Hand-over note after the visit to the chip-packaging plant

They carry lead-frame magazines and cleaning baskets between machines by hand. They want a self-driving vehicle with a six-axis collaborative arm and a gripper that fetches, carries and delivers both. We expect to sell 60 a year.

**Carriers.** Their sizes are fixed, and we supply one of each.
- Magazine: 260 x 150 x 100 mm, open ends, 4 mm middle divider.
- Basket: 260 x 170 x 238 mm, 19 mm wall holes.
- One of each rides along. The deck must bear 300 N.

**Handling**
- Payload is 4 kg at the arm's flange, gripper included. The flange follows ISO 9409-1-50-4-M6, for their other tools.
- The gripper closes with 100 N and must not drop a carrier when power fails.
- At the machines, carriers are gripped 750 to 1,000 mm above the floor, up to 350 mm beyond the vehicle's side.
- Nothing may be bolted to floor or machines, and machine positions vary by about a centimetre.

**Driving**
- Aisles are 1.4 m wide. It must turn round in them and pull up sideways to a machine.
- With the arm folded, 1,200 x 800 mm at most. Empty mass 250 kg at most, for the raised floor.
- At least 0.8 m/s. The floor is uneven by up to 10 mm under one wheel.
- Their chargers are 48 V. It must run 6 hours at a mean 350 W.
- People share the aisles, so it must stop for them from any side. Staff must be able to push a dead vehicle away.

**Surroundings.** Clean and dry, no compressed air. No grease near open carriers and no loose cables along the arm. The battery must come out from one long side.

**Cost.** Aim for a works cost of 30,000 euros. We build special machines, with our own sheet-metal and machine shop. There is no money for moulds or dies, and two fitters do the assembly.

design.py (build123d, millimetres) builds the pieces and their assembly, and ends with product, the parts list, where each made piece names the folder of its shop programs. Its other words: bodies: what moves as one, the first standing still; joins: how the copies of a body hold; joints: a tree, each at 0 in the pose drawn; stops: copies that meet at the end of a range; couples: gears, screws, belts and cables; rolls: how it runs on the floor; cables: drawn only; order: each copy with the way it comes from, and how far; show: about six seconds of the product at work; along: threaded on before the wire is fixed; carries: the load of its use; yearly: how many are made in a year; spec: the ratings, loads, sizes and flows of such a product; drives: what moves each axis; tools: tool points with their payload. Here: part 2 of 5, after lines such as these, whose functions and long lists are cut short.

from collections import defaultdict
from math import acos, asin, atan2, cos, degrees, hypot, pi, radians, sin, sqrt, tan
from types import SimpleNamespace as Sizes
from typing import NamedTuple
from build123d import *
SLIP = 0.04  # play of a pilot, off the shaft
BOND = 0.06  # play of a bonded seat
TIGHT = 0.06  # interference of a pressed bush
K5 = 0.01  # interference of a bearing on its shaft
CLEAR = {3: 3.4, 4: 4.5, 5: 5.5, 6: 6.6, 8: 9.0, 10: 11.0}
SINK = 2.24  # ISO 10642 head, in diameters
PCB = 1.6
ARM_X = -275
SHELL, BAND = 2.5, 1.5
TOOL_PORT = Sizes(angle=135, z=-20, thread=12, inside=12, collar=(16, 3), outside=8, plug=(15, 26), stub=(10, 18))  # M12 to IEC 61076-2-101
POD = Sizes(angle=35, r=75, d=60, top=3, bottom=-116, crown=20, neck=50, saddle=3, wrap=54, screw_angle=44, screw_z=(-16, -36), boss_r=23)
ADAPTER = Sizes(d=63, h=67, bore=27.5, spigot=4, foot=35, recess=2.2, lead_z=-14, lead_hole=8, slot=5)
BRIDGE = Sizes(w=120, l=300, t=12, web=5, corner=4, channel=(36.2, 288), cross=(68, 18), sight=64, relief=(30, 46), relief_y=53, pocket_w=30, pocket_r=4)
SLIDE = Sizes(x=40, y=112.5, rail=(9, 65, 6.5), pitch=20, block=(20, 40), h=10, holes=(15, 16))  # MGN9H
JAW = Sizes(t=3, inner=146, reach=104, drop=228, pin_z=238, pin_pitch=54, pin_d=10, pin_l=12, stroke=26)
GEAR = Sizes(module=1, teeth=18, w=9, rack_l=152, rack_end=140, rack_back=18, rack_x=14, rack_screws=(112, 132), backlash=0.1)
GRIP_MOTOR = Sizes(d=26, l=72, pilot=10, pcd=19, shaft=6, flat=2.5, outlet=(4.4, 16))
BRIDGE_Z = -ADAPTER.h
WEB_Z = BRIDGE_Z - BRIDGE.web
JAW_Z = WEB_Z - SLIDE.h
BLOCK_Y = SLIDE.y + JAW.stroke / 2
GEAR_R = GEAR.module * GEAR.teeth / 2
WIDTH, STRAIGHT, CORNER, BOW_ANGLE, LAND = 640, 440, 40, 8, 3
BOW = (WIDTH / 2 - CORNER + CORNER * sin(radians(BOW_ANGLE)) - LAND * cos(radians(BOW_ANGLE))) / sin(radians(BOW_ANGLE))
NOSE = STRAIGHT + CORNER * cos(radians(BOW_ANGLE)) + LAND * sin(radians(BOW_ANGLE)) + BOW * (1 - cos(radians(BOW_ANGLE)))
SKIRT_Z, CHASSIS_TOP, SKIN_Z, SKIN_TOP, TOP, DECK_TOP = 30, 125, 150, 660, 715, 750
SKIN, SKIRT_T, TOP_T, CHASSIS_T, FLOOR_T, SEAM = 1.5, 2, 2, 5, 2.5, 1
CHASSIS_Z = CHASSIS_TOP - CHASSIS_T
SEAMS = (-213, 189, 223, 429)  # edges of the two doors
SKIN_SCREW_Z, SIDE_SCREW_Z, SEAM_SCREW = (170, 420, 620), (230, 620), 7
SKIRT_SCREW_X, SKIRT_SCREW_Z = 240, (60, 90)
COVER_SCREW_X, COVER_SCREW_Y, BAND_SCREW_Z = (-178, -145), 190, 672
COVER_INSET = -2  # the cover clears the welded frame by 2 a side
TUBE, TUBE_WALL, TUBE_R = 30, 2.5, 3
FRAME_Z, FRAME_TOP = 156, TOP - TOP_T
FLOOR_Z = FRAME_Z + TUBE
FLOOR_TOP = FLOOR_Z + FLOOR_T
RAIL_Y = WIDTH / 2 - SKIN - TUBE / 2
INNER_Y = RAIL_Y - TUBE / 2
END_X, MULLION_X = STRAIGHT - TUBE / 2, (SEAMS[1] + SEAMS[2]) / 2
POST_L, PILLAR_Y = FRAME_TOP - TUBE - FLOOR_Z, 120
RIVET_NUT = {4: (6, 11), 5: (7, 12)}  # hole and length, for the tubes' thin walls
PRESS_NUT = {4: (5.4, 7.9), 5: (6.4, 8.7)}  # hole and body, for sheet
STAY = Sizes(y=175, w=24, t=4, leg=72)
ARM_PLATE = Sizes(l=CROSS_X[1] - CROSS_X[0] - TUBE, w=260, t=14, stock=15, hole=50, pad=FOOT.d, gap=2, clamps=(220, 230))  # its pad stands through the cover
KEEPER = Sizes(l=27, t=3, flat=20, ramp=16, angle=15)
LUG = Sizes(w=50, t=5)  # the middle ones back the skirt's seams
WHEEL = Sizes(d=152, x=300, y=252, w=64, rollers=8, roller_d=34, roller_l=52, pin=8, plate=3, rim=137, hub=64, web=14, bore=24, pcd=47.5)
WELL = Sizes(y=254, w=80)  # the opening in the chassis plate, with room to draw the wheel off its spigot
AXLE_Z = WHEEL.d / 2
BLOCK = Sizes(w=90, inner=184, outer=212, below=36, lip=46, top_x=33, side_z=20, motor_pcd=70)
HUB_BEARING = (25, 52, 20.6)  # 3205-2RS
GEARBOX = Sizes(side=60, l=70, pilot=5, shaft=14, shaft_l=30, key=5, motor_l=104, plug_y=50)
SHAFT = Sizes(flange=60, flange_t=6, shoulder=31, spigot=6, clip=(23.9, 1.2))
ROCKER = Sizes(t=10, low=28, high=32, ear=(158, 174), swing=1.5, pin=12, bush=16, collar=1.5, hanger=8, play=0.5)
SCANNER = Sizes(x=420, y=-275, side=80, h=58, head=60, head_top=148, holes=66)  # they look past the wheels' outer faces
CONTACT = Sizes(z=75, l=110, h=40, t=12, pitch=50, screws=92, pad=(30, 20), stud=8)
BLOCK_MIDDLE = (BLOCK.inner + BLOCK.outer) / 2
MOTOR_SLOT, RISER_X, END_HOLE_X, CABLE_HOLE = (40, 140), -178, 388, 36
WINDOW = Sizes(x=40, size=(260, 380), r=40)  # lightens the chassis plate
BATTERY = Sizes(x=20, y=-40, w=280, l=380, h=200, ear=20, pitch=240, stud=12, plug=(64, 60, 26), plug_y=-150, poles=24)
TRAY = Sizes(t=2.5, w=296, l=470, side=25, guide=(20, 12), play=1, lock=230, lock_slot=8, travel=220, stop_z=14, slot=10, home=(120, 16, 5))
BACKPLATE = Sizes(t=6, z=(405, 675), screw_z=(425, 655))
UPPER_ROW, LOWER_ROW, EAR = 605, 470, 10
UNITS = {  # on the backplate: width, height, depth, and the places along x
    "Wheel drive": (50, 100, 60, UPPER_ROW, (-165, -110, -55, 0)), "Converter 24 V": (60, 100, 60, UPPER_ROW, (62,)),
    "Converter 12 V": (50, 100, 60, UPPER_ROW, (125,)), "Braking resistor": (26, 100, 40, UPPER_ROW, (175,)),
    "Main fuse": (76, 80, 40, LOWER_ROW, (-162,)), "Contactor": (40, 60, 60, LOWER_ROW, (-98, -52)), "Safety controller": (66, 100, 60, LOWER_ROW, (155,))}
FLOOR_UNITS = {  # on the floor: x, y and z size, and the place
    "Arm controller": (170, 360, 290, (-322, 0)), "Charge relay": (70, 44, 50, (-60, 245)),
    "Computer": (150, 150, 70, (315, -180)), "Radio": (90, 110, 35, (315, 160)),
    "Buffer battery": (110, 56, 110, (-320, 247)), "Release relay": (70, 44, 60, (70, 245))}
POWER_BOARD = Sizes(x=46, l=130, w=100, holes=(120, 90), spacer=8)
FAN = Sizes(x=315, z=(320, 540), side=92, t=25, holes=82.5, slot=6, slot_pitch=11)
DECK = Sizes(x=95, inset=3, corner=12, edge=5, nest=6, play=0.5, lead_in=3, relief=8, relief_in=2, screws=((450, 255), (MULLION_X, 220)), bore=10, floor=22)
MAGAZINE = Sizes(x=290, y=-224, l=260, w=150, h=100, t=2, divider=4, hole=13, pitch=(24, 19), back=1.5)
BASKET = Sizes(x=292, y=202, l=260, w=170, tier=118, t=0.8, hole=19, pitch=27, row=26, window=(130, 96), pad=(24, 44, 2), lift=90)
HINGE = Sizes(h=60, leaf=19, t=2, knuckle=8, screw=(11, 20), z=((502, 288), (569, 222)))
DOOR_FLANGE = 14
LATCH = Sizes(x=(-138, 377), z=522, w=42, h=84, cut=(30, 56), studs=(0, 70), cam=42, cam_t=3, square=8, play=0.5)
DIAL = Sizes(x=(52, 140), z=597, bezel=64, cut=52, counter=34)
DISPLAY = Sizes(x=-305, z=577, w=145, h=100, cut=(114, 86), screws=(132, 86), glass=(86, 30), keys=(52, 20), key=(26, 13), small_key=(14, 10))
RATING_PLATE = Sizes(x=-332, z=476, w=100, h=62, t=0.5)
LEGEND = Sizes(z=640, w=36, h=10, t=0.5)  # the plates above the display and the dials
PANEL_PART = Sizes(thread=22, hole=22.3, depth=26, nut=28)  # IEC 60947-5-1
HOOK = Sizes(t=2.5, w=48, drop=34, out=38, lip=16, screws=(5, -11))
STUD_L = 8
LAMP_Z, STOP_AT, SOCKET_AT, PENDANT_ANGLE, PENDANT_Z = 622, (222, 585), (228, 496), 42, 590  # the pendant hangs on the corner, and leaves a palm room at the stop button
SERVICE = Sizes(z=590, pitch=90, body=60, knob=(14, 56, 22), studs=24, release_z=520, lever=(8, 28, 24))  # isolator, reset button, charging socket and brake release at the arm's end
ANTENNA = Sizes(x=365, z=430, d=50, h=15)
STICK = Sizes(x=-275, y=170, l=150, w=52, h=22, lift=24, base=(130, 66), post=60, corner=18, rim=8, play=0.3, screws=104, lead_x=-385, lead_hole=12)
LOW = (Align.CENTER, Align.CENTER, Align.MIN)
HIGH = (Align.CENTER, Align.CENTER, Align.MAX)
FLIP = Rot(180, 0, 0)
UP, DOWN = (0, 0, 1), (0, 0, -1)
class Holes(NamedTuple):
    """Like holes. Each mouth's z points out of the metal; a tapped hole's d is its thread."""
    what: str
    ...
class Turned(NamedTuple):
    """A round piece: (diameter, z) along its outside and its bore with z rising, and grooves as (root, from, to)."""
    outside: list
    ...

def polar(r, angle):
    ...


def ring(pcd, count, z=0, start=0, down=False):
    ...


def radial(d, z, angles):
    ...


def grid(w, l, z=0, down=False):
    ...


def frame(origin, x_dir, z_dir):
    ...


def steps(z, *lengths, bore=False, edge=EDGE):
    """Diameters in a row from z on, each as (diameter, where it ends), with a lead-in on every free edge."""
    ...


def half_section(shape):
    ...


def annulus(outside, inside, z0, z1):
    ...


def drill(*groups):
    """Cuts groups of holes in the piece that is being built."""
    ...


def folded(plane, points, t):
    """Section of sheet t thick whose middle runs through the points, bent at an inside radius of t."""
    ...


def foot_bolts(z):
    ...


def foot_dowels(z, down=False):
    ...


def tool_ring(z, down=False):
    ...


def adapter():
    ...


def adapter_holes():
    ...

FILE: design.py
def make_adapter():
    """The motor goes in from above, and its lead drops down the slot into the hole."""
    with BuildPart() as piece:
        revolve(half_section(adapter()), Axis.Z)
        with Locations(Rot(0, 0, TOOL_PORT.angle) * Pos(0, 0, ADAPTER.lead_z)):
            Box(ADAPTER.d, ADAPTER.slot, ADAPTER.h, align=(Align.MIN, Align.CENTER, Align.MIN), mode=Mode.SUBTRACT)
        drill(*adapter_holes())
    return piece.part


def rail_places():
    return grid(2 * SLIDE.x, 2 * SLIDE.y, WEB_Z, down=True)


def bridge_pockets():
    """Place and size: the channel whose walls back the racks, room for two tool screws, four pockets for the rails, and three that save weight."""
    return [(Pos(), BRIDGE.channel), (Pos(), BRIDGE.cross), *[(at, (BRIDGE.pocket_w, SLIDE.block[1] + JAW.stroke)) for at in grid(2 * SLIDE.x, 2 * SLIDE.y)],
            *[(at, BRIDGE.relief) for at in grid(2 * SLIDE.x, 2 * BRIDGE.relief_y)[:3]]]


def rail_holes():
    return Holes("threads", [Pos(0, k * SLIDE.pitch) * FLIP for k in (-1, 0, 1)], 4, SLIDE.rail[2], "tap")


def bridge_holes():
    return [Holes("tool screws", tool_ring(WEB_Z, True), CLEAR[6], BRIDGE.web, sink=SINK * 6),
            Holes("motor screws", ring(GRIP_MOTOR.pcd, 2, WEB_Z, 90, True), CLEAR[3], BRIDGE.web, sink=SINK * 3),
            Holes("motor pilot", [Pos(0, 0, WEB_Z) * FLIP], GRIP_MOTOR.pilot + 0.1, BRIDGE.web),
            Holes("rail screws", [at * m * FLIP for at in rail_places() for m in rail_holes().mouths], CLEAR[4], BRIDGE.web)]


def make_bridge():
    under = Plane.XY.offset(BRIDGE_Z - BRIDGE.t)
    with BuildPart() as bridge:
        with BuildSketch(under):
            RectangleRounded(BRIDGE.w, BRIDGE.l, BRIDGE.corner)
            with Locations(polar(POD.r, POD.angle)):  # a bay in the edge clears the lens and the whole ring light
                Circle(BRIDGE.sight / 2, mode=Mode.SUBTRACT)
        extrude(amount=BRIDGE.t)
        with BuildSketch(under):  # the pockets' ends stop the carriages
            for at, size in bridge_pockets():
                with Locations(at):
                    RectangleRounded(*size, BRIDGE.pocket_r)
        extrude(amount=BRIDGE.t - BRIDGE.web, mode=Mode.SUBTRACT)
        revolve(annulus(ADAPTER.foot, 0, BRIDGE_Z - ADAPTER.recess, BRIDGE_Z), Axis.Z, mode=Mode.SUBTRACT)
        drill(*bridge_holes())
    return bridge.part


def jaw_screws():
    under = JAW_Z - JAW.t
    return ([Pos(x, BLOCK_Y, 0) * m for x in (-SLIDE.x, SLIDE.x) for m in grid(*SLIDE.holes, under, True)],
            [Pos(GEAR.rack_x, y, under) * FLIP for y in GEAR.rack_screws])


def pin_places():
    return [Pos(k * JAW.pin_pitch, JAW.inner, -JAW.pin_z) * Rot(90, 0, 0) for k in (-1, 0, 1)]


def make_jaw():
    middle, top, low = JAW.inner + JAW.t / 2, JAW_Z - JAW.t / 2, -JAW.drop
    with BuildPart() as jaw:
        extrude(folded(Plane.YZ, [(JAW.reach, top), (middle, top), (middle, low)], JAW.t), BRIDGE.w / 2, both=True)
        with BuildSketch(Plane.XZ.offset(-JAW.inner)):
            with Locations((0, low)), GridLocations(JAW.pin_pitch, 0, 3, 1):
                SlotCenterToCenter(2 * (JAW.pin_z - JAW.drop), BRIDGE.w - 2 * JAW.pin_pitch, rotation=90)
        extrude(amount=-JAW.t)
        drill(Holes("screws", sum(jaw_screws(), []), CLEAR[3], JAW.t), Holes("pins", pin_places(), CLEAR[4], JAW.t))
    return jaw.part


def jaw_pin():
    return Turned([(JAW.pin_d - 0.8, 0), (JAW.pin_d, 0.4), (JAW.pin_d, JAW.pin_l - 3), (JAW.pin_d - 4, JAW.pin_l)])


def jaw_pin_holes():
    return [Holes("thread", [FLIP], 4, 6, "tap", False)]


def make_jaw_pin():
    with BuildPart() as pin:
        revolve(half_section(jaw_pin()), Axis.Z)
        drill(*jaw_pin_holes())
    return pin.part


def involute_tooth(angle):
    """Both flanks of the pinion's tooth at that angle, each from root to tip."""
    base, root, tip = GEAR_R * cos(radians(20)), GEAR_R - 1.25 * GEAR.module, GEAR_R + GEAR.module
    unwound = lambda r: degrees(tan(acos(base / r)) - acos(base / r))
    half = 90 / GEAR.teeth - degrees(GEAR.backlash / 2 / GEAR_R) + unwound(GEAR_R)
    radii = [base + (tip - base) * (k / 4) ** 1.5 for k in range(5)]
    return [[polar(root, angle + side * half)] + [polar(r, angle + side * (half - unwound(r))) for r in radii] for side in (-1, 1)]


def d_section(play):
    with BuildSketch() as section:
        Circle((GRIP_MOTOR.shaft + play) / 2)
        with Locations((GRIP_MOTOR.flat + play / 2, 0)):
            Rectangle(4, 8, align=(Align.MIN, Align.CENTER), mode=Mode.SUBTRACT)
    return section.sketch


def make_pinion():
    teeth = [involute_tooth(360 * k / GEAR.teeth) for k in range(GEAR.teeth)]
    with BuildPart() as pinion:
        with BuildSketch():
            with BuildLine():
                for (rising, falling), following in zip(teeth, teeth[1:] + teeth[:1]):
                    for flank in (rising, falling):
                        Line(flank[0], flank[1])
                        Spline(flank[1:])
                    Line(rising[-1], falling[-1])
                    Line(falling[0], following[0][0])
            make_face()
        extrude(amount=GEAR.w)
        extrude(d_section(BOND), GEAR.w, mode=Mode.SUBTRACT)
    return pinion.part


def rack_gaps():
    return [k * pi * GEAR.module for k in range(-3, 12)]


def rack_holes():
    return [Holes("jaw threads", [Pos(GEAR.rack_x, y, 0) * FLIP for y in GEAR.rack_screws], 3, GEAR.w, "tap")]


def make_rack():
    m, slope = GEAR.module, tan(radians(20))
    half = pi * m / 4 + GEAR.backlash / 2
    with BuildPart() as rack:
        with BuildSketch():
            with Locations((GEAR.rack_back, GEAR.rack_end)):
                Rectangle(GEAR.rack_back - GEAR_R + m, GEAR.rack_l, align=Align.MAX)
            with Locations(*[(GEAR_R, y) for y in rack_gaps()]):
                Polygon((-m, -half - m * slope), (1.25 * m, -half + 1.25 * m * slope), (1.25 * m, half - 1.25 * m * slope), (-m, half + m * slope), align=None, mode=Mode.SUBTRACT)
        extrude(amount=GEAR.w)
        drill(*rack_holes())
    return rack.part


def grip_motor_holes():
    return Holes("threads", ring(GRIP_MOTOR.pcd, 2, 0, 90, True), 3, 6, "tap", False)


def make_grip_motor():
    with BuildPart() as motor:
        revolve(half_section(Turned(steps(-2, (GRIP_MOTOR.pilot, 0), (GRIP_MOTOR.d, 26), (GRIP_MOTOR.d - 2, GRIP_MOTOR.l)))), Axis.Z)
        with Locations(*radial(0, ADAPTER.lead_z - BRIDGE_Z + ADAPTER.recess, [TOOL_PORT.angle])):  # the sleeve where its lead leaves
            Cylinder(GRIP_MOTOR.outlet[0] / 2, GRIP_MOTOR.outlet[1], align=LOW)
        drill(grip_motor_holes(), Holes("shaft", [Pos(0, 0, -2) * FLIP], GRIP_MOTOR.shaft + 0.05, 12))
    return motor.part


def make_grip_shaft():
    with BuildPart() as shaft:
        revolve(annulus(GRIP_MOTOR.shaft, 0, GEAR.w, GEAR.w + 13.5), Axis.Z)
        extrude(d_section(0), GEAR.w)
    return shaft.part


def make_rail():
    with BuildPart() as rail:
        Box(*SLIDE.rail, align=LOW)
        drill(rail_holes())
    return rail.part


def carriage_holes():
    return Holes("threads", grid(*SLIDE.holes, SLIDE.h), 3, 3.4, "tap")


def make_carriage():
    with BuildPart() as block:
        with Locations((0, 0, 2)):
            Box(*SLIDE.block, SLIDE.h - 2, align=LOW)
        Box(SLIDE.rail[0] + 0.06, SLIDE.rail[1], SLIDE.rail[2] + 0.04, align=LOW, mode=Mode.SUBTRACT)
        drill(carriage_holes())
    return block.part


# ---------------------------------------------------------------- vehicle: outline and panels
HALF_TURN = Rot(0, 0, 180)
DOOR_SIDE = frame((0, -WIDTH / 2, 0), (1, 0, 0), (0, -1, 0))  # x along the cabinet, y up, z outward
FAR_SIDE = frame((0, WIDTH / 2, 0), (-1, 0, 0), (0, 1, 0))


def plan(z, inset=0):
    """The cabinet seen from above: straight sides, round corners and bowed ends."""
    with BuildSketch(Plane.XY.offset(z)) as outline:
        with BuildLine():
            side = Line((-STRAIGHT, inset - WIDTH / 2), (STRAIGHT, inset - WIDTH / 2))
            corner = JernArc(side @ 1, (1, 0), CORNER - inset, 90 - BOW_ANGLE)
            land = PolarLine(corner @ 1, LAND, 90 - BOW_ANGLE)
            bow = JernArc(land @ 1, land % 1, BOW - inset, 2 * BOW_ANGLE)
            mirror([side, corner, land], Plane.XZ)
            mirror([corner, land, bow, corner.mirror(Plane.XZ), land.mirror(Plane.XZ)], Plane.YZ)
        make_face()
    return outline.sketch


def wrap(z0, z1, t, start, inset=0):
    """A strip that runs round the +x end, from x = start on one side to the same on the other."""
    with BuildPart() as strip:
        extrude(plan(z0, inset), z1 - z0)
        extrude(plan(z0, inset + t), z1 - z0, mode=Mode.SUBTRACT)
        split(bisect_by=Plane.YZ.offset(start), keep=Keep.TOP)
    return strip.part


def on_bow(y, z, inset=0):
    """A place on the +x end: x across, y up, z outward."""
    return Pos(NOSE - BOW, 0, z) * Rot(0, 0, degrees(asin(y / BOW))) * frame((BOW - inset, 0, 0), (0, 1, 0), (1, 0, 0))


def on_sides(points, inset=0):
    """The places (x, z) on the door side and on the far side."""
    return [DOOR_SIDE * Pos(x, z, -inset) for x, z in points] + [FAR_SIDE * Pos(-x, z, -inset) for x, z in points]


def on_corner(side, angle, z):
    """A place on a corner of the +x end, so many degrees round from that end; side is -1 for the door side."""
    return Pos(STRAIGHT, side * (WIDTH / 2 - CORNER), z) * Rot(0, 0, side * angle) * frame((CORNER, 0, 0), (0, 1, 0), (1, 0, 0))


LAMP_PLACE, HOOK_PLACE = on_corner(-1, 45, LAMP_Z), on_corner(1, PENDANT_ANGLE, PENDANT_Z)
ISOLATOR_PLACE, RESET_PLACE, CHARGER_PLACE = [HALF_TURN * on_bow(k * SERVICE.pitch, SERVICE.z) for k in (-1, 0, 1)]
RELEASE_PLACE = HALF_TURN * on_bow(0, SERVICE.release_z)
ANTENNA_PLACE = FAR_SIDE * Pos(-ANTENNA.x, ANTENNA.z)
BAND_SCREW = DOOR_SIDE * Pos(MULLION_X, BAND_SCREW_Z)


def end_screws():
    return [on_bow(y, z) for y in (-STAY.y, STAY.y) for z in SKIN_SCREW_Z]


def hook_screws():
    return [HOOK_PLACE * Pos(0, y) for y in HOOK.screws]


def make_deck_skin():
    with BuildPart() as skin:
        add(wrap(SKIN_Z, SKIN_TOP, SKIN, SEAMS[3] + SEAM))
        drill(Holes("screws", end_screws() + hook_screws(), CLEAR[4], SKIN + 0.5),
              Holes("lamp, stop button, socket", [LAMP_PLACE, on_bow(*STOP_AT), on_bow(*SOCKET_AT)], PANEL_PART.hole, SKIN + 3))
    return skin.part


def arm_skin_screws():
    return [HALF_TURN * m for m in end_screws()] + on_sides([(SEAMS[0] - SEAM_SCREW, z) for z in SIDE_SCREW_Z])


DISPLAY_PLACE = DOOR_SIDE * Pos(DISPLAY.x, DISPLAY.z)


def make_arm_skin():
    with BuildPart() as skin:
        add(wrap(SKIN_Z, SKIN_TOP, SKIN, SEAM - SEAMS[0]).moved(HALF_TURN))
        with Locations(DISPLAY_PLACE):
            Box(*DISPLAY.cut, 4 * SKIN, mode=Mode.SUBTRACT)
        drill(Holes("screws", arm_skin_screws() + [DISPLAY_PLACE * m for m in grid(*DISPLAY.screws)], CLEAR[4], SKIN + 0.5),
              Holes("isolator", [ISOLATOR_PLACE], DIAL.cut + 0.3, SKIN + 1),
              Holes("reset button, charging socket, brake release", [RESET_PLACE, CHARGER_PLACE, RELEASE_PLACE], PANEL_PART.hole, SKIN + 1))
    return skin.part


def far_screws():
    return [FAR_SIDE * Pos(-x, z) for x in (SEAMS[0] + SEAM_SCREW, END_X - SEAM_SCREW) for z in SIDE_SCREW_Z]


def fan_places():
    return [FAR_SIDE * Pos(-FAN.x, z, -SKIN) * FLIP for z in FAN.z]


def fan_screws():
    return [at * m for at in fan_places() for m in grid(FAN.holes, FAN.holes, -SKIN, True)]


def make_far_panel():
    with BuildPart() as panel:
        with BuildSketch(Plane(FAR_SIDE)):
            with Locations((-SEAMS[3], SKIN_Z)):
                Rectangle(SEAMS[3] - SEAMS[0], SKIN_TOP - SKIN_Z, align=Align.MIN)
            with Locations(*[(-FAN.x, z) for z in FAN.z]), GridLocations(0, FAN.slot_pitch, 1, 7):
                SlotOverall(FAN.holes - 14, FAN.slot, mode=Mode.SUBTRACT)
        extrude(amount=-SKIN)
        drill(Holes("screws", far_screws() + fan_screws(), CLEAR[4], SKIN), Holes("antenna", [ANTENNA_PLACE], PANEL_PART.hole, SKIN))
    return panel.part


DOORS = [Sizes(name="wide door", x=(SEAMS[0], SEAMS[1] - SEAM), hinge=SEAMS[1], way=-1, latch=LATCH.x[0], hinge_z=HINGE.z[0], dials=DIAL.x),
         Sizes(name="narrow door", x=(SEAMS[2] + SEAM, SEAMS[3]), hinge=SEAMS[2], way=1, latch=LATCH.x[1], hinge_z=HINGE.z[1], dials=())]


def hinge_screws(door, side):
    """side is 1 on the door and -1 on the mullion."""
    return [DOOR_SIDE * Pos(door.hinge + side * door.way * HINGE.screw[0], z + dz) for z in door.hinge_z for dz in (-HINGE.screw[1], HINGE.screw[1])]


def make_door(door):
    with BuildPart() as leaf:
        with BuildSketch(Plane(DOOR_SIDE)):
            with Locations((door.x[0], SKIN_Z)):
                Rectangle(door.x[1] - door.x[0], SKIN_TOP - SKIN_Z, align=Align.MIN)
            with Locations((door.latch, LATCH.z)):
                Rectangle(*LATCH.cut, mode=Mode.SUBTRACT)
            for x in door.dials:
                with Locations((x, DIAL.z)):
                    Circle(DIAL.cut / 2 + 0.15, mode=Mode.SUBTRACT)
        extrude(amount=-SKIN)
        drill(Holes("screws", hinge_screws(door, 1) + [DOOR_SIDE * Pos(door.latch, LATCH.z) * m for m in grid(*LATCH.studs)], CLEAR[4], SKIN))
    return leaf.part


def make_door_rib(door):
    """Angle that is spot welded behind a door's upper and lower edge."""
    with BuildPart() as rib:
        extrude(folded(Plane.YZ, [(SKIN / 2, DOOR_FLANGE), (SKIN / 2, 0), (DOOR_FLANGE, 0)], SKIN), (door.x[1] - door.x[0]) / 2 - TUBE, both=True)
    return rib.part


def mullion_screws():
    return [m for door in DOORS for m in hinge_screws(door, -1)] + [BAND_SCREW]


def make_mullion():
    """Its top runs up behind the cover's band."""
    with BuildPart() as strip:
        with BuildSketch(Plane(DOOR_SIDE)), Locations((SEAMS[1], SKIN_Z)):
            Rectangle(SEAMS[2] - SEAMS[1], FRAME_TOP - TUBE - SKIN_Z, align=Align.MIN)
        extrude(amount=-SKIN)
        drill(Holes("screws", mullion_screws(), CLEAR[4], SKIN))
    return strip.part


def skirt_screws():
    return on_sides([(SKIRT_SCREW_X, z) for z in SKIRT_SCREW_Z])


def make_skirt(contacts):  # two halves that meet at the middle of each side
    with BuildPart() as skirt:
        add(wrap(SKIRT_Z, CHASSIS_TOP, SKIRT_T, 0.2))
        drill(Holes("screws", skirt_screws(), CLEAR[5], SKIRT_T))
        if contacts:
            drill(Holes("charging contacts", [on_bow(y, CONTACT.z) for y in (-CONTACT.pitch / 2, CONTACT.pitch / 2)], CONTACT.pad[0], SKIRT_T + 0.5))
    return skirt.part


def make_cover_band(start, screws=()):
    with BuildPart() as band:
        add(wrap(SKIN_TOP + SEAM, FRAME_TOP, SKIN, start, COVER_INSET))
        for mouth in screws:
            drill(Holes("screw", [mouth * Pos(0, 0, -COVER_INSET)], CLEAR[5], SKIN))
    return band.part


def cover_screws(z):
    return [Pos(x, side * y, z) for x, y in (*((x, RAIL_Y) for x in COVER_SCREW_X), (-END_X, COVER_SCREW_Y)) for side in (-1, 1)]


def deck_screws(z):
    """The outer pair goes into press nuts, the inner pair into the frame."""
    return [Pos(x, side * y, z) for x, y in DECK.screws for side in (-1, 1)]


def nest_sensors(z):
    return [Pos(c.x, c.y, z) for c in (MAGAZINE, BASKET)]


def stick_screws(z):
    return [Pos(STICK.x, STICK.y) * m for m in grid(STICK.screws, 0, z)]


STICK_LEAD = Pos(STICK.lead_x, STICK.y, TOP)
ARM_PLACE = Pos(ARM_X, 0, TOP)


def top_plate_holes():
    return [Holes("deck nuts", deck_screws(TOP)[:2], PRESS_NUT[5][0], TOP_T), Holes("cradle nuts", stick_screws(TOP), PRESS_NUT[4][0], TOP_T)]


def make_top_plate():
    with BuildPart() as plate:
        extrude(plan(FRAME_TOP, COVER_INSET), TOP_T)
        drill(Holes("screws", cover_screws(TOP), CLEAR[5], TOP_T), Holes("deck screws", deck_screws(TOP)[2:], CLEAR[5], TOP_T),
              Holes("sensors", nest_sensors(TOP), 16, TOP_T), Holes("grommet", [STICK_LEAD], STICK.lead_hole, TOP_T), *top_plate_holes(),
              Holes("arm's pad", [ARM_PLACE], ARM_PLATE.pad + 2 * ARM_PLATE.gap, TOP_T))
    return plate.part


def deck_outline(z):
    with BuildPart() as slab:
        extrude(plan(z, DECK.inset), 1)
        split(bisect_by=Plane.YZ.offset(DECK.x), keep=Keep.TOP)
        fillet(slab.edges().filter_by(Axis.Z).group_by(Axis.X)[0], DECK.corner)
    return slab.faces().sort_by(Axis.Z)[0]


def nests():
    """Middle and size of the two pockets that locate the carriers."""
    return [((c.x, c.y), (c.l + 2 * DECK.play, c.w + 2 * DECK.play)) for c in (MAGAZINE, BASKET)]


def nest_reliefs():
    """They free the corners, so that even a sharp-cornered carrier has its whole play."""
    return [Pos(*middle) * at for middle, (w, l) in nests() for at in grid(w - 2 * DECK.relief_in, l - 2 * DECK.relief_in, DECK_TOP - DECK.nest)]


def deck_holes():
    floor, depth = TOP + DECK.floor, DECK_TOP - TOP
    return [Holes("counterbores", deck_screws(DECK_TOP), DECK.bore, DECK_TOP - floor), Holes("screws", deck_screws(floor), CLEAR[5], DECK.floor),
            Holes("sensor threads", nest_sensors(DECK_TOP - DECK.nest), 12, depth - DECK.nest, "tap")]


def make_deck():
    with BuildPart() as deck:
        extrude(deck_outline(TOP), DECK_TOP - TOP, dir=(0, 0, 1))
        fillet(deck.edges().group_by(Axis.Z)[-1], DECK.edge)
        for middle, size in nests():
            with BuildSketch(Plane.XY.offset(DECK_TOP)), Locations(middle):
                RectangleRounded(*size, 3)
            extrude(amount=-DECK.nest, mode=Mode.SUBTRACT)
            chamfer(deck.faces().sort_by(Axis.Z)[-1].inner_wires().sort_by_distance((*middle, DECK_TOP))[0].edges(), DECK.lead_in)
        with Locations(*nest_reliefs()):
            Cylinder(DECK.relief / 2, DECK.nest, align=LOW, mode=Mode.SUBTRACT)
        drill(*deck_holes())
    return deck.part


# ---------------------------------------------------------------- vehicle: frame
def make_tube(length, holes=()):
    """Square tube along z from 0."""
    with BuildPart() as tube:
        with BuildSketch():
            RectangleRounded(TUBE, TUBE, TUBE_R)
            RectangleRounded(TUBE - 2 * TUBE_WALL, TUBE - 2 * TUBE_WALL, TUBE_R - TUBE_WALL, mode=Mode.SUBTRACT)
        extrude(amount=length)
        drill(*holes)
    return tube.part


def tube_nuts(size, points, angle=0):
    """Holes for rivet nuts at (across, along) in the tube's +x wall, or in the wall that lies at the angle."""
    hole = RIVET_NUT[size][0]
    return Holes("rivet nuts", [Rot(0, 0, angle) * Pos(TUBE / 2, a, z) * Rot(0, 90, 0) for a, z in points], hole, TUBE_WALL, sink=hole + 1)


def vent(length, angle=180):
    return Holes("vent", radial(TUBE, length / 2, [angle]), 4, TUBE_WALL)


RAIL_L, CROSS_L, PILLAR_L = 2 * STRAIGHT, 2 * INNER_Y, FRAME_Z - CHASSIS_TOP
TUBES = {  # length and holes; those for rivet nuts are drilled in the welded frame
    "Lower rail": (RAIL_L, []),
    "Upper rail": (RAIL_L, [tube_nuts(5, [(0, x + STRAIGHT) for x in COVER_SCREW_X])]),
    "Cross tube": (CROSS_L, [vent(CROSS_L)]),
    "Cover cross tube": (CROSS_L, [tube_nuts(5, [(0, INNER_Y + side * y) for y in (COVER_SCREW_Y, DECK.screws[1][1]) for side in (-1, 1)]), vent(CROSS_L)]),
    "Post": (POST_L, [vent(POST_L)]),
    "Panel post": (POST_L, [tube_nuts(4, [(a, z - FLOOR_Z) for a in (-SEAM_SCREW, SEAM_SCREW) for z in SIDE_SCREW_Z]),
                            tube_nuts(4, [(0, z - FLOOR_Z) for z in BACKPLATE.screw_z], 180), vent(POST_L, 90)]),
    "Hinge post": (POST_L, [tube_nuts(4, [(m.position.X - MULLION_X, m.position.Z - FLOOR_Z) for m in mullion_screws()]), vent(POST_L)]),
    "Pillar": (PILLAR_L, [vent(PILLAR_L)])}

def block_screws(z):
    return [Pos(-WHEEL.x + dx, side * BLOCK_MIDDLE, z) for dx in (-BLOCK.top_x, BLOCK.top_x) for side in (-1, 1)]


SCANNER_PLACES = [turn * Pos(SCANNER.x, SCANNER.y, CHASSIS_Z) for turn in (Pos(), HALF_TURN)]


def contact_screws(z):
    return [Pos(CONTACT.t + SKIRT_T + 1 - NOSE + 6, 0) * m for m in grid(0, CONTACT.screws, z, True)]


def chassis_holes():
    return [Holes("scanner threads", [at * m for at in SCANNER_PLACES for m in grid(SCANNER.holes, SCANNER.holes, 0, True)], 4, CHASSIS_T, "tap"),
            Holes("contact threads", contact_screws(CHASSIS_Z), 4, CHASSIS_T, "tap")]


def make_chassis():
    with BuildPart() as plate:
        extrude(plan(CHASSIS_Z, SKIRT_T + 0.3), CHASSIS_T)
        with BuildSketch(Plane.XY.offset(CHASSIS_Z)):
            with GridLocations(2 * WHEEL.x, 2 * WELL.y, 2, 2):
                RectangleRounded(WHEEL.d, WELL.w, 6)
            with Locations((WHEEL.x, 0)), GridLocations(0, BLOCK.inner + BLOCK.outer, 1, 2):  # the rocking blocks rise here
                RectangleRounded(BLOCK.w + 6, 2 * (BLOCK.outer - ROCKER.ear[1]) - 34, 3)
            with GridLocations(2 * WHEEL.x, 0, 2, 1):
                RectangleRounded(*MOTOR_SLOT, 10)
            with GridLocations(2 * END_HOLE_X, 0, 2, 1):
                Circle(CABLE_HOLE / 2)
            with Locations(*[(at.position.X, at.position.Y) for at in SCANNER_PLACES]):
                Circle(SCANNER.head / 2 + 2)
            with Locations((WINDOW.x, 0)):
                RectangleRounded(*WINDOW.size, WINDOW.r)
        extrude(amount=CHASSIS_T, mode=Mode.SUBTRACT)
        drill(Holes("block screws", block_screws(CHASSIS_TOP), CLEAR[8], CHASSIS_T), *chassis_holes())
    return plate.part


def floor_unit_screws(name, z):
    _, l, _, at = FLOOR_UNITS[name]
    return [Pos(*at) * m for m in grid(0, l + EAR, z)]


def tray_locks(z):
    return [Pos(BATTERY.x, BATTERY.y - TRAY.l / 2 + 12) * m for m in grid(TRAY.lock, 0, z)]


def floor_holes():
    return [Holes("press nuts", [m for name in FLOOR_UNITS for m in floor_unit_screws(name, FLOOR_TOP)] + tray_locks(FLOOR_TOP), PRESS_NUT[4][0], FLOOR_T)]


def make_floor():
    with BuildPart() as floor:
        with BuildSketch(Plane.XY.offset(FLOOR_Z)):
            RectangleRounded(2 * END_X, 2 * INNER_Y - 1, 3)
            with Locations((WHEEL.x, 0), (RISER_X, 0)):
                RectangleRounded(*MOTOR_SLOT, 10, mode=Mode.SUBTRACT)
            with Locations((END_HOLE_X, 0)):
                Circle(CABLE_HOLE / 2, mode=Mode.SUBTRACT)
        extrude(amount=FLOOR_T)
        drill(Holes("ways for the driver", block_screws(FLOOR_TOP), 18, FLOOR_T), *floor_holes())
    return floor.part


def stay_holes():
    return [Holes("skin threads", [Pos(0, 0, z) * Rot(0, 90, 0) for z in SKIN_SCREW_Z], 4, STAY.t, "tap")]


def make_stay():
    """Stands behind a bowed end; its legs are welded under the cross tubes."""
    x, low, high = -STAY.t / 2, FRAME_Z - STAY.t / 2, FRAME_TOP - TUBE - STAY.t / 2
    with BuildPart() as stay:
        extrude(folded(Plane.XZ, [(-STAY.leg, low), (x, low), (x, high), (-STAY.leg, high)], STAY.t), STAY.w / 2, both=True)
        drill(*stay_holes())
    return stay.part


def lug_holes():
    return [Holes("skirt threads", [Pos(0, z, LUG.t) for z in SKIRT_SCREW_Z], 5, LUG.t, "tap")]


def make_skirt_lug():
    with BuildPart() as lug:
        with BuildSketch(), Locations((0, CHASSIS_Z)):
            Rectangle(LUG.w, CHASSIS_Z - SKIRT_SCREW_Z[0] + 12, align=(Align.CENTER, Align.MAX))
        extrude(amount=LUG.t)
        drill(*lug_holes())
    return lug.part


def make_keeper():
    """The cam rides up one of its ramps and draws the door in."""
    flat, (run, rise) = KEEPER.flat / 2, polar(KEEPER.ramp, KEEPER.angle)
    line = [(-flat - run, rise), (-flat, 0), (flat, 0), (flat + run, rise)]
    with BuildPart() as keeper:
        extrude(folded(Plane.YZ, [(y, z + KEEPER.t / 2) for y, z in line], KEEPER.t), KEEPER.l, dir=(1, 0, 0))
    return keeper.part


def arm_plate_holes():
    return [Holes("foot threads", foot_bolts(0), 10, ARM_PLATE.t, "tap"), Holes("foot dowels", foot_dowels(0), 6, ARM_PLATE.t, "ream")]


def arm_plate_clamps(z):
    return Holes("clamping holes", grid(*ARM_PLATE.clamps, z), CLEAR[6], ARM_PLATE.t + z)


def make_arm_plate():
    """The foot stands on its bare pad, which is faced after welding; the cover lies on the step round it."""
    with BuildPart() as plate:
        with BuildSketch(Plane.XY.offset(-ARM_PLATE.t)):
            RectangleRounded(ARM_PLATE.l, ARM_PLATE.w, 6)
        extrude(amount=ARM_PLATE.t - TOP_T)
        Cylinder(ARM_PLATE.pad / 2, ARM_PLATE.t, align=HIGH)
        drill(Holes("cables", [Pos()], ARM_PLATE.hole, ARM_PLATE.t), arm_plate_clamps(-TOP_T), *arm_plate_holes())
    return plate.part


# ---------------------------------------------------------------- vehicle: wheel drives
# A drive's z runs outward along its axle from the vehicle's centre line, and its y is up
RACE_Z = BLOCK.inner + GEARBOX.pilot
WHEEL_Z = WHEEL.y - WHEEL.w / 2
BLOCK_TOP = CHASSIS_Z - AXLE_Z


def gearbox_ring(z):
    return ring(BLOCK.motor_pcd, 4, z, 45)


def block_holes():
    sides = [Pos(side * BLOCK.w / 2, y, BLOCK_MIDDLE) * Rot(0, side * 90, 0) for side in (-1, 1) for y in (-BLOCK.side_z, BLOCK.side_z)]
    return [Holes("gearbox screws", gearbox_ring(BLOCK.outer), CLEAR[5], BLOCK.outer - BLOCK.inner),
            Holes("chassis threads", [Pos(x, BLOCK_TOP, BLOCK_MIDDLE) * Rot(-90, 0, 0) for x in (-BLOCK.top_x, BLOCK.top_x)], 8, 13.5, "tap", False),
            Holes("rocker threads", sides, 6, 12, "tap", False)]


def make_bearing_block():
    with BuildPart() as block:
        with Locations((0, -BLOCK.below, BLOCK.inner)):
            Box(BLOCK.w, BLOCK.below + BLOCK_TOP, BLOCK.outer - BLOCK.inner, align=(Align.CENTER, Align.MIN, Align.MIN))
        revolve(half_section(Turned([(HUB_BEARING[1] + 1, BLOCK.inner), (HUB_BEARING[1], BLOCK.inner + 0.5), (HUB_BEARING[1], RACE_Z + HUB_BEARING[2]),
                                     (BLOCK.lip, RACE_Z + HUB_BEARING[2]), (BLOCK.lip, BLOCK.outer)])), Axis.Z, mode=Mode.SUBTRACT)
        drill(*block_holes())
    return block.part


def wheel_shaft():
    start, end = RACE_Z - 3.5, WHEEL_Z + SHAFT.spigot
    return Turned(steps(start, (HUB_BEARING[0] + K5, RACE_Z + HUB_BEARING[2]), (SHAFT.shoulder, WHEEL_Z - SHAFT.flange_t), (SHAFT.flange, WHEEL_Z), (WHEEL.bore - SLIP, end)),
                  steps(start, (GEARBOX.shaft + 0.02, end), bore=True), [(SHAFT.clip[0], RACE_Z - SHAFT.clip[1] - 0.1, RACE_Z)])


def wheel_shaft_holes():
    return [Holes("wheel threads", ring(WHEEL.pcd, 4, WHEEL_Z, 45), 5, SHAFT.flange_t, "tap")]


KEYWAY_TO = GEARBOX.shaft / 2 + 2.3  # DIN 6885


def make_wheel_shaft():
    with BuildPart() as shaft:
        revolve(half_section(wheel_shaft()), Axis.Z)
        Box(KEYWAY_TO, GEARBOX.key + 0.02, 2 * WHEEL.y, align=(Align.MIN, Align.CENTER, Align.CENTER), mode=Mode.SUBTRACT)
        drill(*wheel_shaft_holes())
    return shaft.part


def gearbox_holes():
    return Holes("flange threads", gearbox_ring(BLOCK.inner), 5, 9, "tap")


def make_gearbox():
    back = BLOCK.inner - GEARBOX.l
    with BuildPart() as gearbox:
        for z in (back, BLOCK.inner - 12):
            with BuildSketch(Plane.XY.offset(z)):
                RectangleRounded(GEARBOX.side, GEARBOX.side, 4)
            extrude(amount=12)
        revolve(annulus(GEARBOX.side - 2, 0, back, BLOCK.inner), Axis.Z)
        revolve(annulus(HUB_BEARING[1] - SLIP, BLOCK.lip, BLOCK.inner, RACE_Z), Axis.Z)
        drill(gearbox_holes(), Holes("output", [Pos(0, 0, BLOCK.inner)], GEARBOX.shaft + 0.05, 20))
        revolve(annulus(GEARBOX.shaft + 6.1, 0, BLOCK.inner - 20, BLOCK.inner - 14.9), Axis.Z, mode=Mode.SUBTRACT)
    return gearbox.part


def make_gearbox_shaft():
    with BuildPart() as shaft:
        revolve(half_section(Turned(steps(BLOCK.inner - 19.9, (GEARBOX.shaft + 6, BLOCK.inner - 15), (GEARBOX.shaft, BLOCK.inner + GEARBOX.shaft_l)))), Axis.Z)
        with Locations((0, 0, RACE_Z)):
            Box(KEYWAY_TO - 0.3, GEARBOX.key, GEARBOX.shaft_l - 8, align=(Align.MIN, Align.CENTER, Align.MIN))
    return shaft.part


def make_wheel_motor():
    with BuildPart() as motor:
        with BuildSketch(Plane.XY.offset(BLOCK.inner - GEARBOX.l)):
            Rectangle(GEARBOX.side - 1, GEARBOX.side - 1)
            chamfer(vertices(), 7)
        extrude(amount=-GEARBOX.motor_l)
        with Locations((0, GEARBOX.side / 2, GEARBOX.plug_y)):
            Box(20, 12, 24)
    return motor.part


ROLLER_R = (WHEEL.d - WHEEL.roller_d) / 2


def roller_places(hand):
    """One roller stands at the bottom; hand is 1 for a right-hand helix."""
    return [Pos(0, 0, WHEEL.y) * Rot(0, 0, 360 * k / WHEEL.rollers - 90) * Pos(ROLLER_R, 0) * Rot(-45 * hand, 0, 0) for k in range(WHEEL.rollers)]


def make_roller():
    half, r, bore = WHEEL.roller_l / 2, WHEEL.roller_d / 2, WHEEL.pin / 2 + 0.05
    end = sqrt((WHEEL.d / 2) ** 2 - half ** 2 / 2) - ROLLER_R - 0.1
    with BuildPart() as roller:
        with BuildSketch(Plane.XZ):
            with BuildLine():
                ThreePointArc((end, -half), (r, 0), (end, half))
                Polyline((end, half), (bore, half), (bore, -half), (end, -half))
            make_face()
        revolve(axis=Axis.Z)
    return roller.part


def make_wheel_hub(hand):
    with BuildPart() as hub:
        revolve(annulus(WHEEL.hub, WHEEL.bore, WHEEL_Z, WHEEL_Z + WHEEL.w), Axis.Z)
        for z in (WHEEL_Z, WHEEL_Z + WHEEL.w - WHEEL.plate):
            revolve(annulus(WHEEL.rim, WHEEL.bore, z, z + WHEEL.plate), Axis.Z)
        with Locations(*roller_places(hand)):
            Cylinder(WHEEL.pin / 2, (WHEEL.w - 0.4) * sqrt(2) - WHEEL.pin)
        drill(Holes("screws", ring(WHEEL.pcd, 4, WHEEL_Z + WHEEL.w, 45), CLEAR[5], WHEEL.w),
              Holes("counterbores", ring(WHEEL.pcd, 4, WHEEL_Z + WHEEL.w, 45), 10, WHEEL.w - WHEEL.web))
    return hub.part


# The rocking axle's pieces have x across the vehicle, y up and z along the pivot
ROCKER_EAR = BLOCK_TOP - ROCKER.ear[1] * sin(radians(ROCKER.swing))


def rocker_screws(z):
    return grid(BLOCK.inner + BLOCK.outer, 2 * BLOCK.side_z, z)


def rocker_bar_holes():
    return [Holes("screws", rocker_screws(ROCKER.t), CLEAR[6], ROCKER.t), Holes("bush", [Pos(0, 0, ROCKER.t)], ROCKER.bush, ROCKER.t, "ream")]


def make_rocker_bar():
    with BuildPart() as bar:
        with BuildSketch():
            with Locations((0, -ROCKER.low)):
                RectangleRounded(2 * BLOCK.outer, ROCKER.low + ROCKER.high, 4, align=(Align.CENTER, Align.MIN))
            with Locations((ROCKER.ear[0], 0)):  # each bar's ear meets the chassis at one end of the swing
                Rectangle(ROCKER.ear[1] - ROCKER.ear[0], ROCKER_EAR, align=Align.MIN)
        extrude(amount=ROCKER.t)
        drill(*rocker_bar_holes())
    return bar.part


def bush():
    top = ROCKER.t + ROCKER.collar
    return Turned(steps(0, (ROCKER.bush + TIGHT, ROCKER.t), (ROCKER.bush + 6, top), edge=0.3), steps(0, (ROCKER.pin, top), bore=True, edge=0.3))


def make_bush():
    with BuildPart() as piece:
        revolve(half_section(bush()), Axis.Z)
    return piece.part


HANGER_Z = BLOCK.w / 2 + ROCKER.t + ROCKER.collar + ROCKER.play
PIVOT_END = HANGER_Z + ROCKER.hanger


def hanger_holes():
    return [Holes("pivot", [Pos(0, 0, ROCKER.hanger)], ROCKER.pin + 0.2, ROCKER.hanger)]


def make_hanger():
    with BuildPart() as hanger:
        with BuildSketch():
            Circle(18)
            Polygon((-18, 0), (18, 0), (35, BLOCK_TOP), (-35, BLOCK_TOP), align=None)
        extrude(amount=ROCKER.hanger)
        drill(*hanger_holes())
    return hanger.part


def pivot_pin():
    """Half of its play goes when the bushes are pressed in."""
    groove = PIVOT_END + ROCKER.play
    return Turned(steps(-groove - 4.2, (ROCKER.pin - 0.1, groove + 4.2)), [], [(9, z, z + 1.2) for z in (-groove - 1.2, groove)])


def make_pivot_pin():
    with BuildPart() as pin:
        revolve(half_section(pivot_pin()), Axis.Z)
    return pin.part


# ---------------------------------------------------------------- vehicle: supply and controls
def battery_studs(z):
    return grid(BATTERY.pitch, BATTERY.l + BATTERY.ear, z)


TRAY_SIDE = TRAY.w / 2 + 1.5 * TRAY.t  # the outer face
GUIDE_X = TRAY_SIDE + TRAY.play + SKIN / 2


def tray_stops():
    """The heads of two screws run in the guides' slots and stop the tray when it is drawn out."""
    return [Pos(side * TRAY_SIDE, TRAY.travel / 2, TRAY.stop_z) * Rot(0, side * 90, 0) for side in (-1, 1)]


def tray_holes():
    return [Holes("battery studs", battery_studs(TRAY.t), 5, TRAY.t), Holes("press nuts", tray_stops(), PRESS_NUT[5][0], TRAY.t)]


def make_battery_tray():
    half, low = TRAY_SIDE - TRAY.t / 2, TRAY.t / 2
    with BuildPart() as tray:
        extrude(folded(Plane.XZ, [(-half, TRAY.side), (-half, low), (half, low), (half, TRAY.side)], TRAY.t), TRAY.l / 2, both=True)
        with BuildSketch(), Locations(*[Pos(-BATTERY.x, -BATTERY.y) * m for m in tray_locks(0)]):
            SlotOverall(TRAY.lock_slot, CLEAR[4], rotation=90)
        extrude(amount=TRAY.t, mode=Mode.SUBTRACT)
        drill(*tray_holes())
    return tray.part


def make_tray_guide():
    """Z-section that the tray slides under."""
    top, (foot_w, lip) = TRAY.side + 0.6 + SKIN / 2, TRAY.guide
    with BuildPart() as guide:
        extrude(folded(Plane.XZ, [(foot_w, SKIN / 2), (0, SKIN / 2), (0, top), (-lip, top)], SKIN), BATTERY.l / 2, both=True)
        with BuildSketch(Plane.YZ), Locations((0, TRAY.stop_z)):
            SlotCenterToCenter(TRAY.travel, TRAY.slot)
        extrude(amount=SKIN, both=True, mode=Mode.SUBTRACT)
    return guide.part


def make_tray_stop():
    """Stands on the floor where the tray is home and its lock screws go in."""
    with BuildPart() as stop:
        Box(*TRAY.home, align=(Align.CENTER, Align.MIN, Align.MIN))
    return stop.part


BATTERY_POLES = [frame((side * BATTERY.poles / 2, BATTERY.plug_y + BATTERY.plug[1] / 2, BATTERY.h + BATTERY.plug[2] / 2), UP, (0, 1, 0)) for side in (-1, 1)]


def make_battery():
    with BuildPart() as battery:
        with BuildSketch():
            RectangleRounded(BATTERY.w, BATTERY.l, 8)
        extrude(amount=BATTERY.h)
        fillet(battery.edges().group_by(Axis.Z)[-1], 4)
        Box(BATTERY.pitch + 24, BATTERY.l + 2 * BATTERY.ear + 4, 3, align=LOW)
        with Locations((0, BATTERY.plug_y, BATTERY.h)):  # shrouded socket, just inside the door; its plug is pulled before the tray
            Box(*BATTERY.plug, align=LOW)
        with Locations((0, -BATTERY.l / 2, BATTERY.h - 60)):  # grip
            Box(120, 36, 14)
        drill(Holes("studs", battery_studs(3), CLEAR[5], 3))
    return battery.part


def make_unit(w, l, h):
    """A boxed unit on a plate with two ears, ribbed on its sides and with a raised panel on its face."""
    with BuildPart() as unit:
        with BuildSketch():
            RectangleRounded(w, l, 3)
        extrude(amount=h - 6)
        Box(min(w, 40), l + 2 * EAR, 2, align=LOW)
        Box(w - 8, l - 12, h, align=LOW)
        with Locations((0, 0, h / 5)), GridLocations(w, l / 6, 2, 5):
            Box(3, l / 14, h / 2, align=LOW, mode=Mode.SUBTRACT)
        drill(Holes("screws", grid(0, l + EAR, 2), CLEAR[4], 2))
    return unit.part


BACK = frame((0, INNER_Y - BACKPLATE.t, 0), (1, 0, 0), (0, -1, 0))  # the backplate's face
BOARD_PLACE = Pos(POWER_BOARD.x, LOWER_ROW)


def backplate_screws():
    return [Pos(x, z) for x in (SEAMS[0], MULLION_X) for z in BACKPLATE.screw_z]


def backplate_holes():
    return [Holes("unit threads", [Pos(x, z) * m for _, l, _, z, xs in UNITS.values() for x in xs for m in grid(0, l + EAR)], 4, BACKPLATE.t, "tap"),
            Holes("spacer threads", [BOARD_PLACE * m for m in grid(*POWER_BOARD.holes)], 3, BACKPLATE.t, "tap")]


def make_backplate():
    with BuildPart() as plate:
        with BuildSketch(), Locations((SEAMS[0] - TUBE / 2, BACKPLATE.z[0])):
            RectangleRounded(MULLION_X - SEAMS[0] + TUBE, BACKPLATE.z[1] - BACKPLATE.z[0], 4, align=Align.MIN)
        extrude(amount=-BACKPLATE.t)
        drill(Holes("screws", backplate_screws(), CLEAR[4], BACKPLATE.t), *backplate_holes())
    return plate.part


def make_power_board():
    with BuildPart() as board:
        with BuildSketch():
            RectangleRounded(POWER_BOARD.l, POWER_BOARD.w, 3)
        extrude(amount=PCB)
        drill(Holes("spacers", grid(*POWER_BOARD.holes, PCB), 3.2, PCB))
    return board.part


def fan_holes():
    return Holes("threads", grid(FAN.holes, FAN.holes, 0, True), 4, 10, "tap")


def make_fan():
    with BuildPart() as fan:
        with BuildSketch():
            RectangleRounded(FAN.side, FAN.side, 4)
            Circle(FAN.side / 2 - 2, mode=Mode.SUBTRACT)
            Circle(17)
            with PolarLocations(FAN.side / 4 + 7, 7):
                Rectangle(FAN.side / 2 - 15, 2)
        extrude(amount=FAN.t)
        drill(fan_holes())
    return fan.part


def make_scanner():
    with BuildPart() as scanner:
        with BuildSketch():
            RectangleRounded(SCANNER.side, SCANNER.side, 10)
        extrude(amount=-SCANNER.h)
        Cone(SCANNER.head / 2, SCANNER.head / 2 - 4, SCANNER.head_top - CHASSIS_Z, align=LOW)
        drill(Holes("screws", grid(SCANNER.holes, SCANNER.holes), CLEAR[4], 7),
              Holes("counterbores", grid(SCANNER.holes, SCANNER.holes, -SCANNER.h, True), 9, SCANNER.h - 7))
    return scanner.part


CONTACT_X = SKIRT_T + 2 - NOSE  # the block's face


def contact_places():
    return [frame((CONTACT_X, side * CONTACT.pitch / 2, CONTACT.z), UP, (-1, 0, 0)) for side in (-1, 1)]


def make_contact_block():
    with BuildPart() as block:
        with Locations((CONTACT_X, 0, CONTACT.z - CONTACT.h / 2)):
            Box(CONTACT.t, CONTACT.l, CHASSIS_Z - CONTACT.z + CONTACT.h / 2, align=(Align.MIN, Align.CENTER, Align.MIN))
        with Locations((CONTACT_X, 0, CHASSIS_Z)):
            Box(CONTACT.t + 12, CONTACT.l, 7, align=(Align.MIN, Align.CENTER, Align.MAX))
        drill(Holes("screws", contact_screws(CHASSIS_Z - 7), CLEAR[4], 7), Holes("contacts", contact_places(), CONTACT.stud, CONTACT.t))
    return block.part


def make_contact():
    with BuildPart() as pad:
        revolve(half_section(Turned(steps(-CONTACT.t - 8, (CONTACT.stud, 0), (CONTACT.pad[1], 4)))), Axis.Z)
    return pad.part


def make_sensor():
    with BuildPart() as sensor:
        Cylinder(6, 50, align=HIGH)
    return sensor.part


# ---------------------------------------------------------------- vehicle: fittings on the skins; z points outward
HINGE_AXIS = HINGE.knuckle / 2


def make_hinge_leaf(knuckles):
    """The leaf lies toward +x; one leaf has the middle knuckle, the other the two outer ones and the pin."""
    third = HINGE.h / 3
    with BuildPart() as leaf:
        with Locations((HINGE_AXIS + 0.3, 0)):
            Box(HINGE.leaf - HINGE_AXIS - 0.3, HINGE.h, HINGE.t, align=(Align.MIN, Align.CENTER, Align.MIN))
        with Locations(*grid(0, 2 * third * (knuckles - 1))):
            Box(HINGE.leaf, third - 0.1, HINGE.t, align=(Align.MIN, Align.CENTER, Align.MIN))
            with Locations((0, 0, HINGE_AXIS)):
                Cylinder(HINGE.knuckle / 2 - 0.1, third - 0.1, rotation=(90, 0, 0))
        with Locations((0, 0, HINGE_AXIS)):
            Cylinder(1.5 if knuckles == 2 else 1.53, HINGE.h - 1, rotation=(90, 0, 0), mode=Mode.ADD if knuckles == 2 else Mode.SUBTRACT)
        drill(Holes("screws", [Pos(HINGE.screw[0], 0) * m for m in grid(0, 2 * HINGE.screw[1], HINGE.t)], CLEAR[4], HINGE.t))
    return leaf.part


def studs(spacing):
    """Adds the M4 studs behind a bezel."""
    with Locations(*grid(*spacing)):
        Cylinder(2, STUD_L, align=HIGH)


def male_threads(d, pitch, length, spacing=(0, 0)):
    return [{"male": True, "d": d, "pitch": pitch, "from": list(m.position), "to": list(m.position - Vector(0, 0, length))} for m in grid(*spacing)]


CAM_Z = -SKIN - TUBE - LATCH.play  # behind the posts


def make_latch():
    with BuildPart() as latch:
        with BuildSketch():
            RectangleRounded(LATCH.w, LATCH.h, 3)
        extrude(amount=2.5)
        Box(LATCH.cut[0] - 0.2, LATCH.cut[1] - 0.2, -CAM_Z - 0.1, align=HIGH)
        studs(LATCH.studs)
        drill(Holes("spindle", [Pos(0, 0, 2.5)], 14.05, 3 - CAM_Z))
    return latch.part


def latch_lever_holes():
    return Holes("cam thread", [Pos(0, 0, CAM_Z - LATCH.cam_t + 0.2) * FLIP], 5, 10, "tap", False)


def make_latch_lever():
    with BuildPart() as lever:
        with BuildSketch(Plane.XY.offset(2.6)):
            RectangleRounded(LATCH.w - 18, LATCH.h - 18, 3)
        extrude(amount=3)
        revolve(annulus(14, 0, CAM_Z, 3), Axis.Z)
        with BuildSketch(Plane.XY.offset(CAM_Z)):
            RectangleRounded(LATCH.square, LATCH.square, 1)
        extrude(amount=0.2 - LATCH.cam_t)
        drill(latch_lever_holes())
    return lever.part


def make_latch_cam():
    """Reaches behind the post."""
    with BuildPart() as cam:
        with BuildSketch():
            with Locations((LATCH.cam / 2 - 4.5, 0)):
                SlotOverall(LATCH.cam + 9, 18)
            RectangleRounded(LATCH.square + 0.2, LATCH.square + 0.2, 0.6, mode=Mode.SUBTRACT)
        extrude(amount=LATCH.cam_t)
    return cam.part


def make_ring_nut(thread, outside):
    with BuildPart() as nut:
        revolve(annulus(outside, thread, 0, 6), Axis.Z)
        with Locations((0, 0, 3)), PolarLocations(outside / 2, 6):
            Box(2, 3, 3, align=LOW, mode=Mode.SUBTRACT)
    return nut.part


def nut_thread(d, pitch):
    return [{"male": False, "d": d, "pitch": pitch, "from": [0, 0, 0], "to": [0, 0, 6]}]


def make_dial():
    with BuildPart() as dial:
        revolve(half_section(Turned(steps(-35, (DIAL.cut, 0), (DIAL.bezel, 6), edge=1))), Axis.Z)
        drill(Holes("face", [Pos(0, 0, 6)], DIAL.cut - 4, 3))
    return dial.part


def make_hour_meter():
    """Its counter shows in a square window."""
    with BuildPart() as meter:
        add(make_dial())
        revolve(annulus(DIAL.cut - 4, 0, 3, 5), Axis.Z)
        with BuildSketch(Plane.XY.offset(3)):
            RectangleRounded(DIAL.counter, DIAL.counter, 4)
        extrude(amount=2, mode=Mode.SUBTRACT)
    return meter.part


def make_counter_face():
    with BuildPart() as face:
        with BuildSketch(Plane.XY.offset(3)):
            RectangleRounded(DIAL.counter, DIAL.counter, 4)
        extrude(amount=1.5)
        with Locations((0, 4, 4.5)):  # the row of drums
            Box(DIAL.counter - 12, 6, 1, mode=Mode.SUBTRACT)
    return face.part


def make_dial_face():
    with BuildPart() as face:
        revolve(annulus(DIAL.cut - 4, 0, 3, 4), Axis.Z)
        with Locations((0, 0, 4)), PolarLocations(DIAL.cut / 2 - 7, 9, -30, 240, endpoint=True):
            Box(5, 0.8, 0.6, mode=Mode.SUBTRACT)
        with Locations(Pos(0, 0, 4) * Rot(0, 0, 65)):
            Box(DIAL.cut / 2 - 10, 1.5, 0.8, align=(Align.MIN, Align.CENTER, Align.MIN))
    return face.part


GLASS_PLACE = Pos(0, 22, 3)


def key_places(row):
    return [Pos(k * DISPLAY.keys[0], -16 - row * DISPLAY.keys[1], 4) for k in (-1, 0, 1)]


def make_display():
    with BuildPart() as display:
        with BuildSketch():
            RectangleRounded(DISPLAY.w, DISPLAY.h, 4)
        extrude(amount=4)
        Box(DISPLAY.cut[0] - 0.2, DISPLAY.cut[1] - 0.2, 28, align=HIGH)
        drill(Holes("screws", grid(*DISPLAY.screws, 4), CLEAR[4], 4))
        with Locations(GLASS_PLACE):
            Box(*DISPLAY.glass, 2, align=LOW, mode=Mode.SUBTRACT)
    return display.part


def make_display_glass():
    with BuildPart() as glass:
        Box(*DISPLAY.glass, 0.8, align=LOW)
    return glass.part


def make_key(size):
    with BuildPart() as key:
        with BuildSketch():
            RectangleRounded(*size, 3)
        extrude(amount=1)
    return key.part


def make_rating_plate():
    with BuildPart() as plate:
        with BuildSketch():
            RectangleRounded(RATING_PLATE.w, RATING_PLATE.h, 2)
        extrude(amount=RATING_PLATE.t)
    return plate.part


def make_legend_plate():
    with BuildPart() as plate:
        with BuildSketch():
            RectangleRounded(LEGEND.w, LEGEND.h, 1)
        extrude(amount=LEGEND.t)
    return plate.part


def make_panel_part(head, height):
    """Lamp, button, socket or antenna for a 22 hole, with a domed head."""
    with BuildPart() as part:
        revolve(half_section(Turned([(PANEL_PART.thread, -PANEL_PART.depth), (PANEL_PART.thread, 0), (29, 0), (29, 5), (head, 5.5), (head, height)])), Axis.Z)
        fillet(part.edges().sort_by(Axis.Z)[-1], min(head / 3, height - 7))
    return part.part


def make_release_switch():
    with BuildPart() as switch:
        add(make_panel_part(24, 12))
        with BuildSketch():
            RectangleRounded(*SERVICE.lever[:2], 3)
        extrude(amount=SERVICE.lever[2])
    return switch.part


def make_isolator():
    with BuildPart() as switch:
        revolve(half_section(Turned(steps(-SERVICE.body, (DIAL.cut, 0), (DIAL.bezel, 6), edge=1))), Axis.Z)
        with BuildSketch():
            RectangleRounded(*SERVICE.knob[:2], 5)
        extrude(amount=SERVICE.knob[2])
    return switch.part


def make_pendant_hook():
    with BuildPart() as hook:
        extrude(folded(Plane.YZ, [(12, HOOK.t / 2), (-HOOK.drop, HOOK.t / 2), (-HOOK.drop, HOOK.out), (HOOK.lip - HOOK.drop, HOOK.out)], HOOK.t), HOOK.w / 2, both=True)
        drill(Holes("screws", [Pos(0, y, HOOK.t) for y in HOOK.screws], CLEAR[4], HOOK.t))
    return hook.part


def make_pendant():
    """Twin-grip driving pad; the bar between its grips lies in the hook."""
    with BuildPart() as pad:
        with BuildSketch():
            Polygon((-28, 0), (28, 0), (36, -36), (72, -36), (56, 56), (-56, 56), (-72, -36), (-36, -36), align=None)
            fillet(vertices().filter_by(lambda v: v.Y != 0), 14)
            fillet(vertices().filter_by(lambda v: abs(v.Y) < 1e-6), 4)
        extrude(amount=28)
        fillet(pad.edges().group_by(Axis.Z)[-1], 5)
        with Locations(*[Pos(0, 32) * m for m in grid(64, 0, 28)]):  # thumb sticks
            Cylinder(5, 8, align=LOW)
            with Locations((0, 0, 8)):
                Cylinder(10, 4, align=LOW)
    return pad.part


def make_cradle():
    """A tray on a post; it bears the whole length of the stick, and its rim runs all round."""
    seat = (STICK.l + 2 * STICK.play, STICK.w + 2 * STICK.play, STICK.corner + STICK.play)
    with BuildPart() as cradle:
        with BuildSketch():
            RectangleRounded(*STICK.base, 20)
        extrude(amount=5)
        with BuildSketch():
            RectangleRounded(STICK.post, STICK.w, 8)
        extrude(amount=STICK.lift)
        with BuildSketch(Plane.XY.offset(STICK.lift - 4)):
            RectangleRounded(seat[0] + 2 * SHELL, seat[1] + 2 * SHELL, seat[2] + SHELL)
        extrude(amount=4 + STICK.rim)
        with BuildSketch(Plane.XY.offset(STICK.lift)):
            RectangleRounded(*seat)
        extrude(amount=STICK.rim, mode=Mode.SUBTRACT)
        with BuildSketch():
            RectangleRounded(STICK.post - 2 * SHELL, STICK.w - 2 * SHELL, 8 - SHELL)
        extrude(amount=STICK.lift - 4, mode=Mode.SUBTRACT)
        drill(Holes("screws", grid(STICK.screws, 0, 5), CLEAR[4], 5), Holes("ways for the driver", grid(STICK.screws, 0, STICK.lift), 9, 4))
    return cradle.part


def make_stick():
    with BuildPart() as stick:
        with BuildSketch():
            RectangleRounded(STICK.l, STICK.w, STICK.corner)
        extrude(amount=STICK.h)
        fillet(stick.edges().group_by(Axis.Z)[-1], 6)
        with Locations((-22, 0, STICK.h)), GridLocations(22, 20, 3, 2):
            Cylinder(5, 1, align=LOW)
    return stick.part


def make_stick_button():
    with BuildPart() as button:
        revolve(half_section(Turned(steps(0, (22, 10), (30, 22), edge=2))), Axis.Z)
    return button.part


def make_grommet(hole, t):
    with BuildPart() as grommet:
        revolve(half_section(Turned(steps(-t - 2, (hole + 3, -t), (hole, 0), (hole + 5, 2)), [(hole - 6, -t - 2), (hole - 6, 2)])), Axis.Z)
    return grommet.part


# ---------------------------------------------------------------- carriers
def magazine_holes():
    """The same in its top and its floor."""
    along, across = MAGAZINE.pitch
    return [((k - 4.25 + row % 2 / 2) * along, half * (row + 1) * across) for half in (-1, 1) for row in range(3) for k in range(9)]


def make_magazine_body():
    c = MAGAZINE
    side, top = c.w / 2 - c.t / 2, c.h - c.t / 2
    with BuildPart() as body:
        extrude(folded(Plane.YZ, [(-side, c.t), (-side, top), (side, top), (side, c.t)], c.t), c.l / 2 - c.back, both=True)
        with BuildSketch(Plane.XY.offset(c.h)):
            with Locations(*magazine_holes()):
                Circle(c.hole / 2)
        extrude(amount=-c.t, mode=Mode.SUBTRACT)
    return body.part


def make_magazine_floor():
    with BuildPart() as floor:
        with BuildSketch():
            RectangleRounded(MAGAZINE.l, MAGAZINE.w, 2)
            with Locations(*magazine_holes()):
                Circle(MAGAZINE.hole / 2, mode=Mode.SUBTRACT)
        extrude(amount=MAGAZINE.t)
    return floor.part


def make_magazine_divider():
    """The gripper takes the magazine 10 off centre: its pins pass beside the divider and lift under the top."""
    c = MAGAZINE
    with BuildPart() as divider:
        with BuildSketch(Plane.XZ):
            with Locations((0, c.t)):
                Rectangle(c.l - 2 * c.back, c.h - 2 * c.t, align=(Align.CENTER, Align.MIN))
        extrude(amount=c.divider / 2, both=True)
    return divider.part


def basket_rows():
    return [BASKET.tier / 2 + (row - 1.5) * BASKET.row for row in range(4)]


def make_basket_wall():
    """One side and one end of a tier; the two of a tier meet in a seam at the near and at the far corner."""
    c = BASKET
    x, y = c.l / 2 - c.t / 2, c.w / 2 - c.t / 2
    with BuildPart() as wall:
        extrude(folded(Plane.XY, [(c.l / 2 - 2 * c.t, -y), (-x, -y), (-x, c.w / 2 - 2 * c.t)], c.t), c.tier, dir=(0, 0, 1))
        with BuildSketch(Plane.XZ.offset(c.w / 2)):
            with Locations(*[((k - 3.25 - row % 2 / 2) * c.pitch, z) for row, z in enumerate(basket_rows()) for k in range(8)]):
                Circle(c.hole / 2)
        extrude(amount=-c.t, mode=Mode.SUBTRACT)
        with BuildSketch(Plane.YZ.offset(c.t - c.l / 2)):
            with Locations(*[((k - 1.5 - row % 2 / 2) * c.pitch, z) for row, z in enumerate(basket_rows()) for k in range(4 + row % 2)]):
                Circle(c.hole / 2)
        extrude(amount=-c.t, mode=Mode.SUBTRACT)
    return wall.part


def make_basket_plate(window):
    """The lid has a window, the floor has none."""
    c = BASKET
    spots = [((k - 3.5) * c.pitch, (row - 2) * (c.row + 6)) for row in range(5) for k in range(8)]
    with BuildPart() as plate:
        with BuildSketch():
            RectangleRounded(c.l, c.w, 2 * c.t)
            if window:
                RectangleRounded(*c.window, 6, mode=Mode.SUBTRACT)
                spots = [(x, y) for x, y in spots if abs(x) > c.window[0] / 2 + c.hole / 2 or abs(y) > c.window[1] / 2 + c.hole / 2]
            else:
                spots = [(x, y) for x, y in spots if hypot(x, y) > c.pitch]  # whole over the nest's sensor
            with Locations(*spots):
                Circle(c.hole / 2, mode=Mode.SUBTRACT)
        extrude(amount=c.t)
    return plate.part
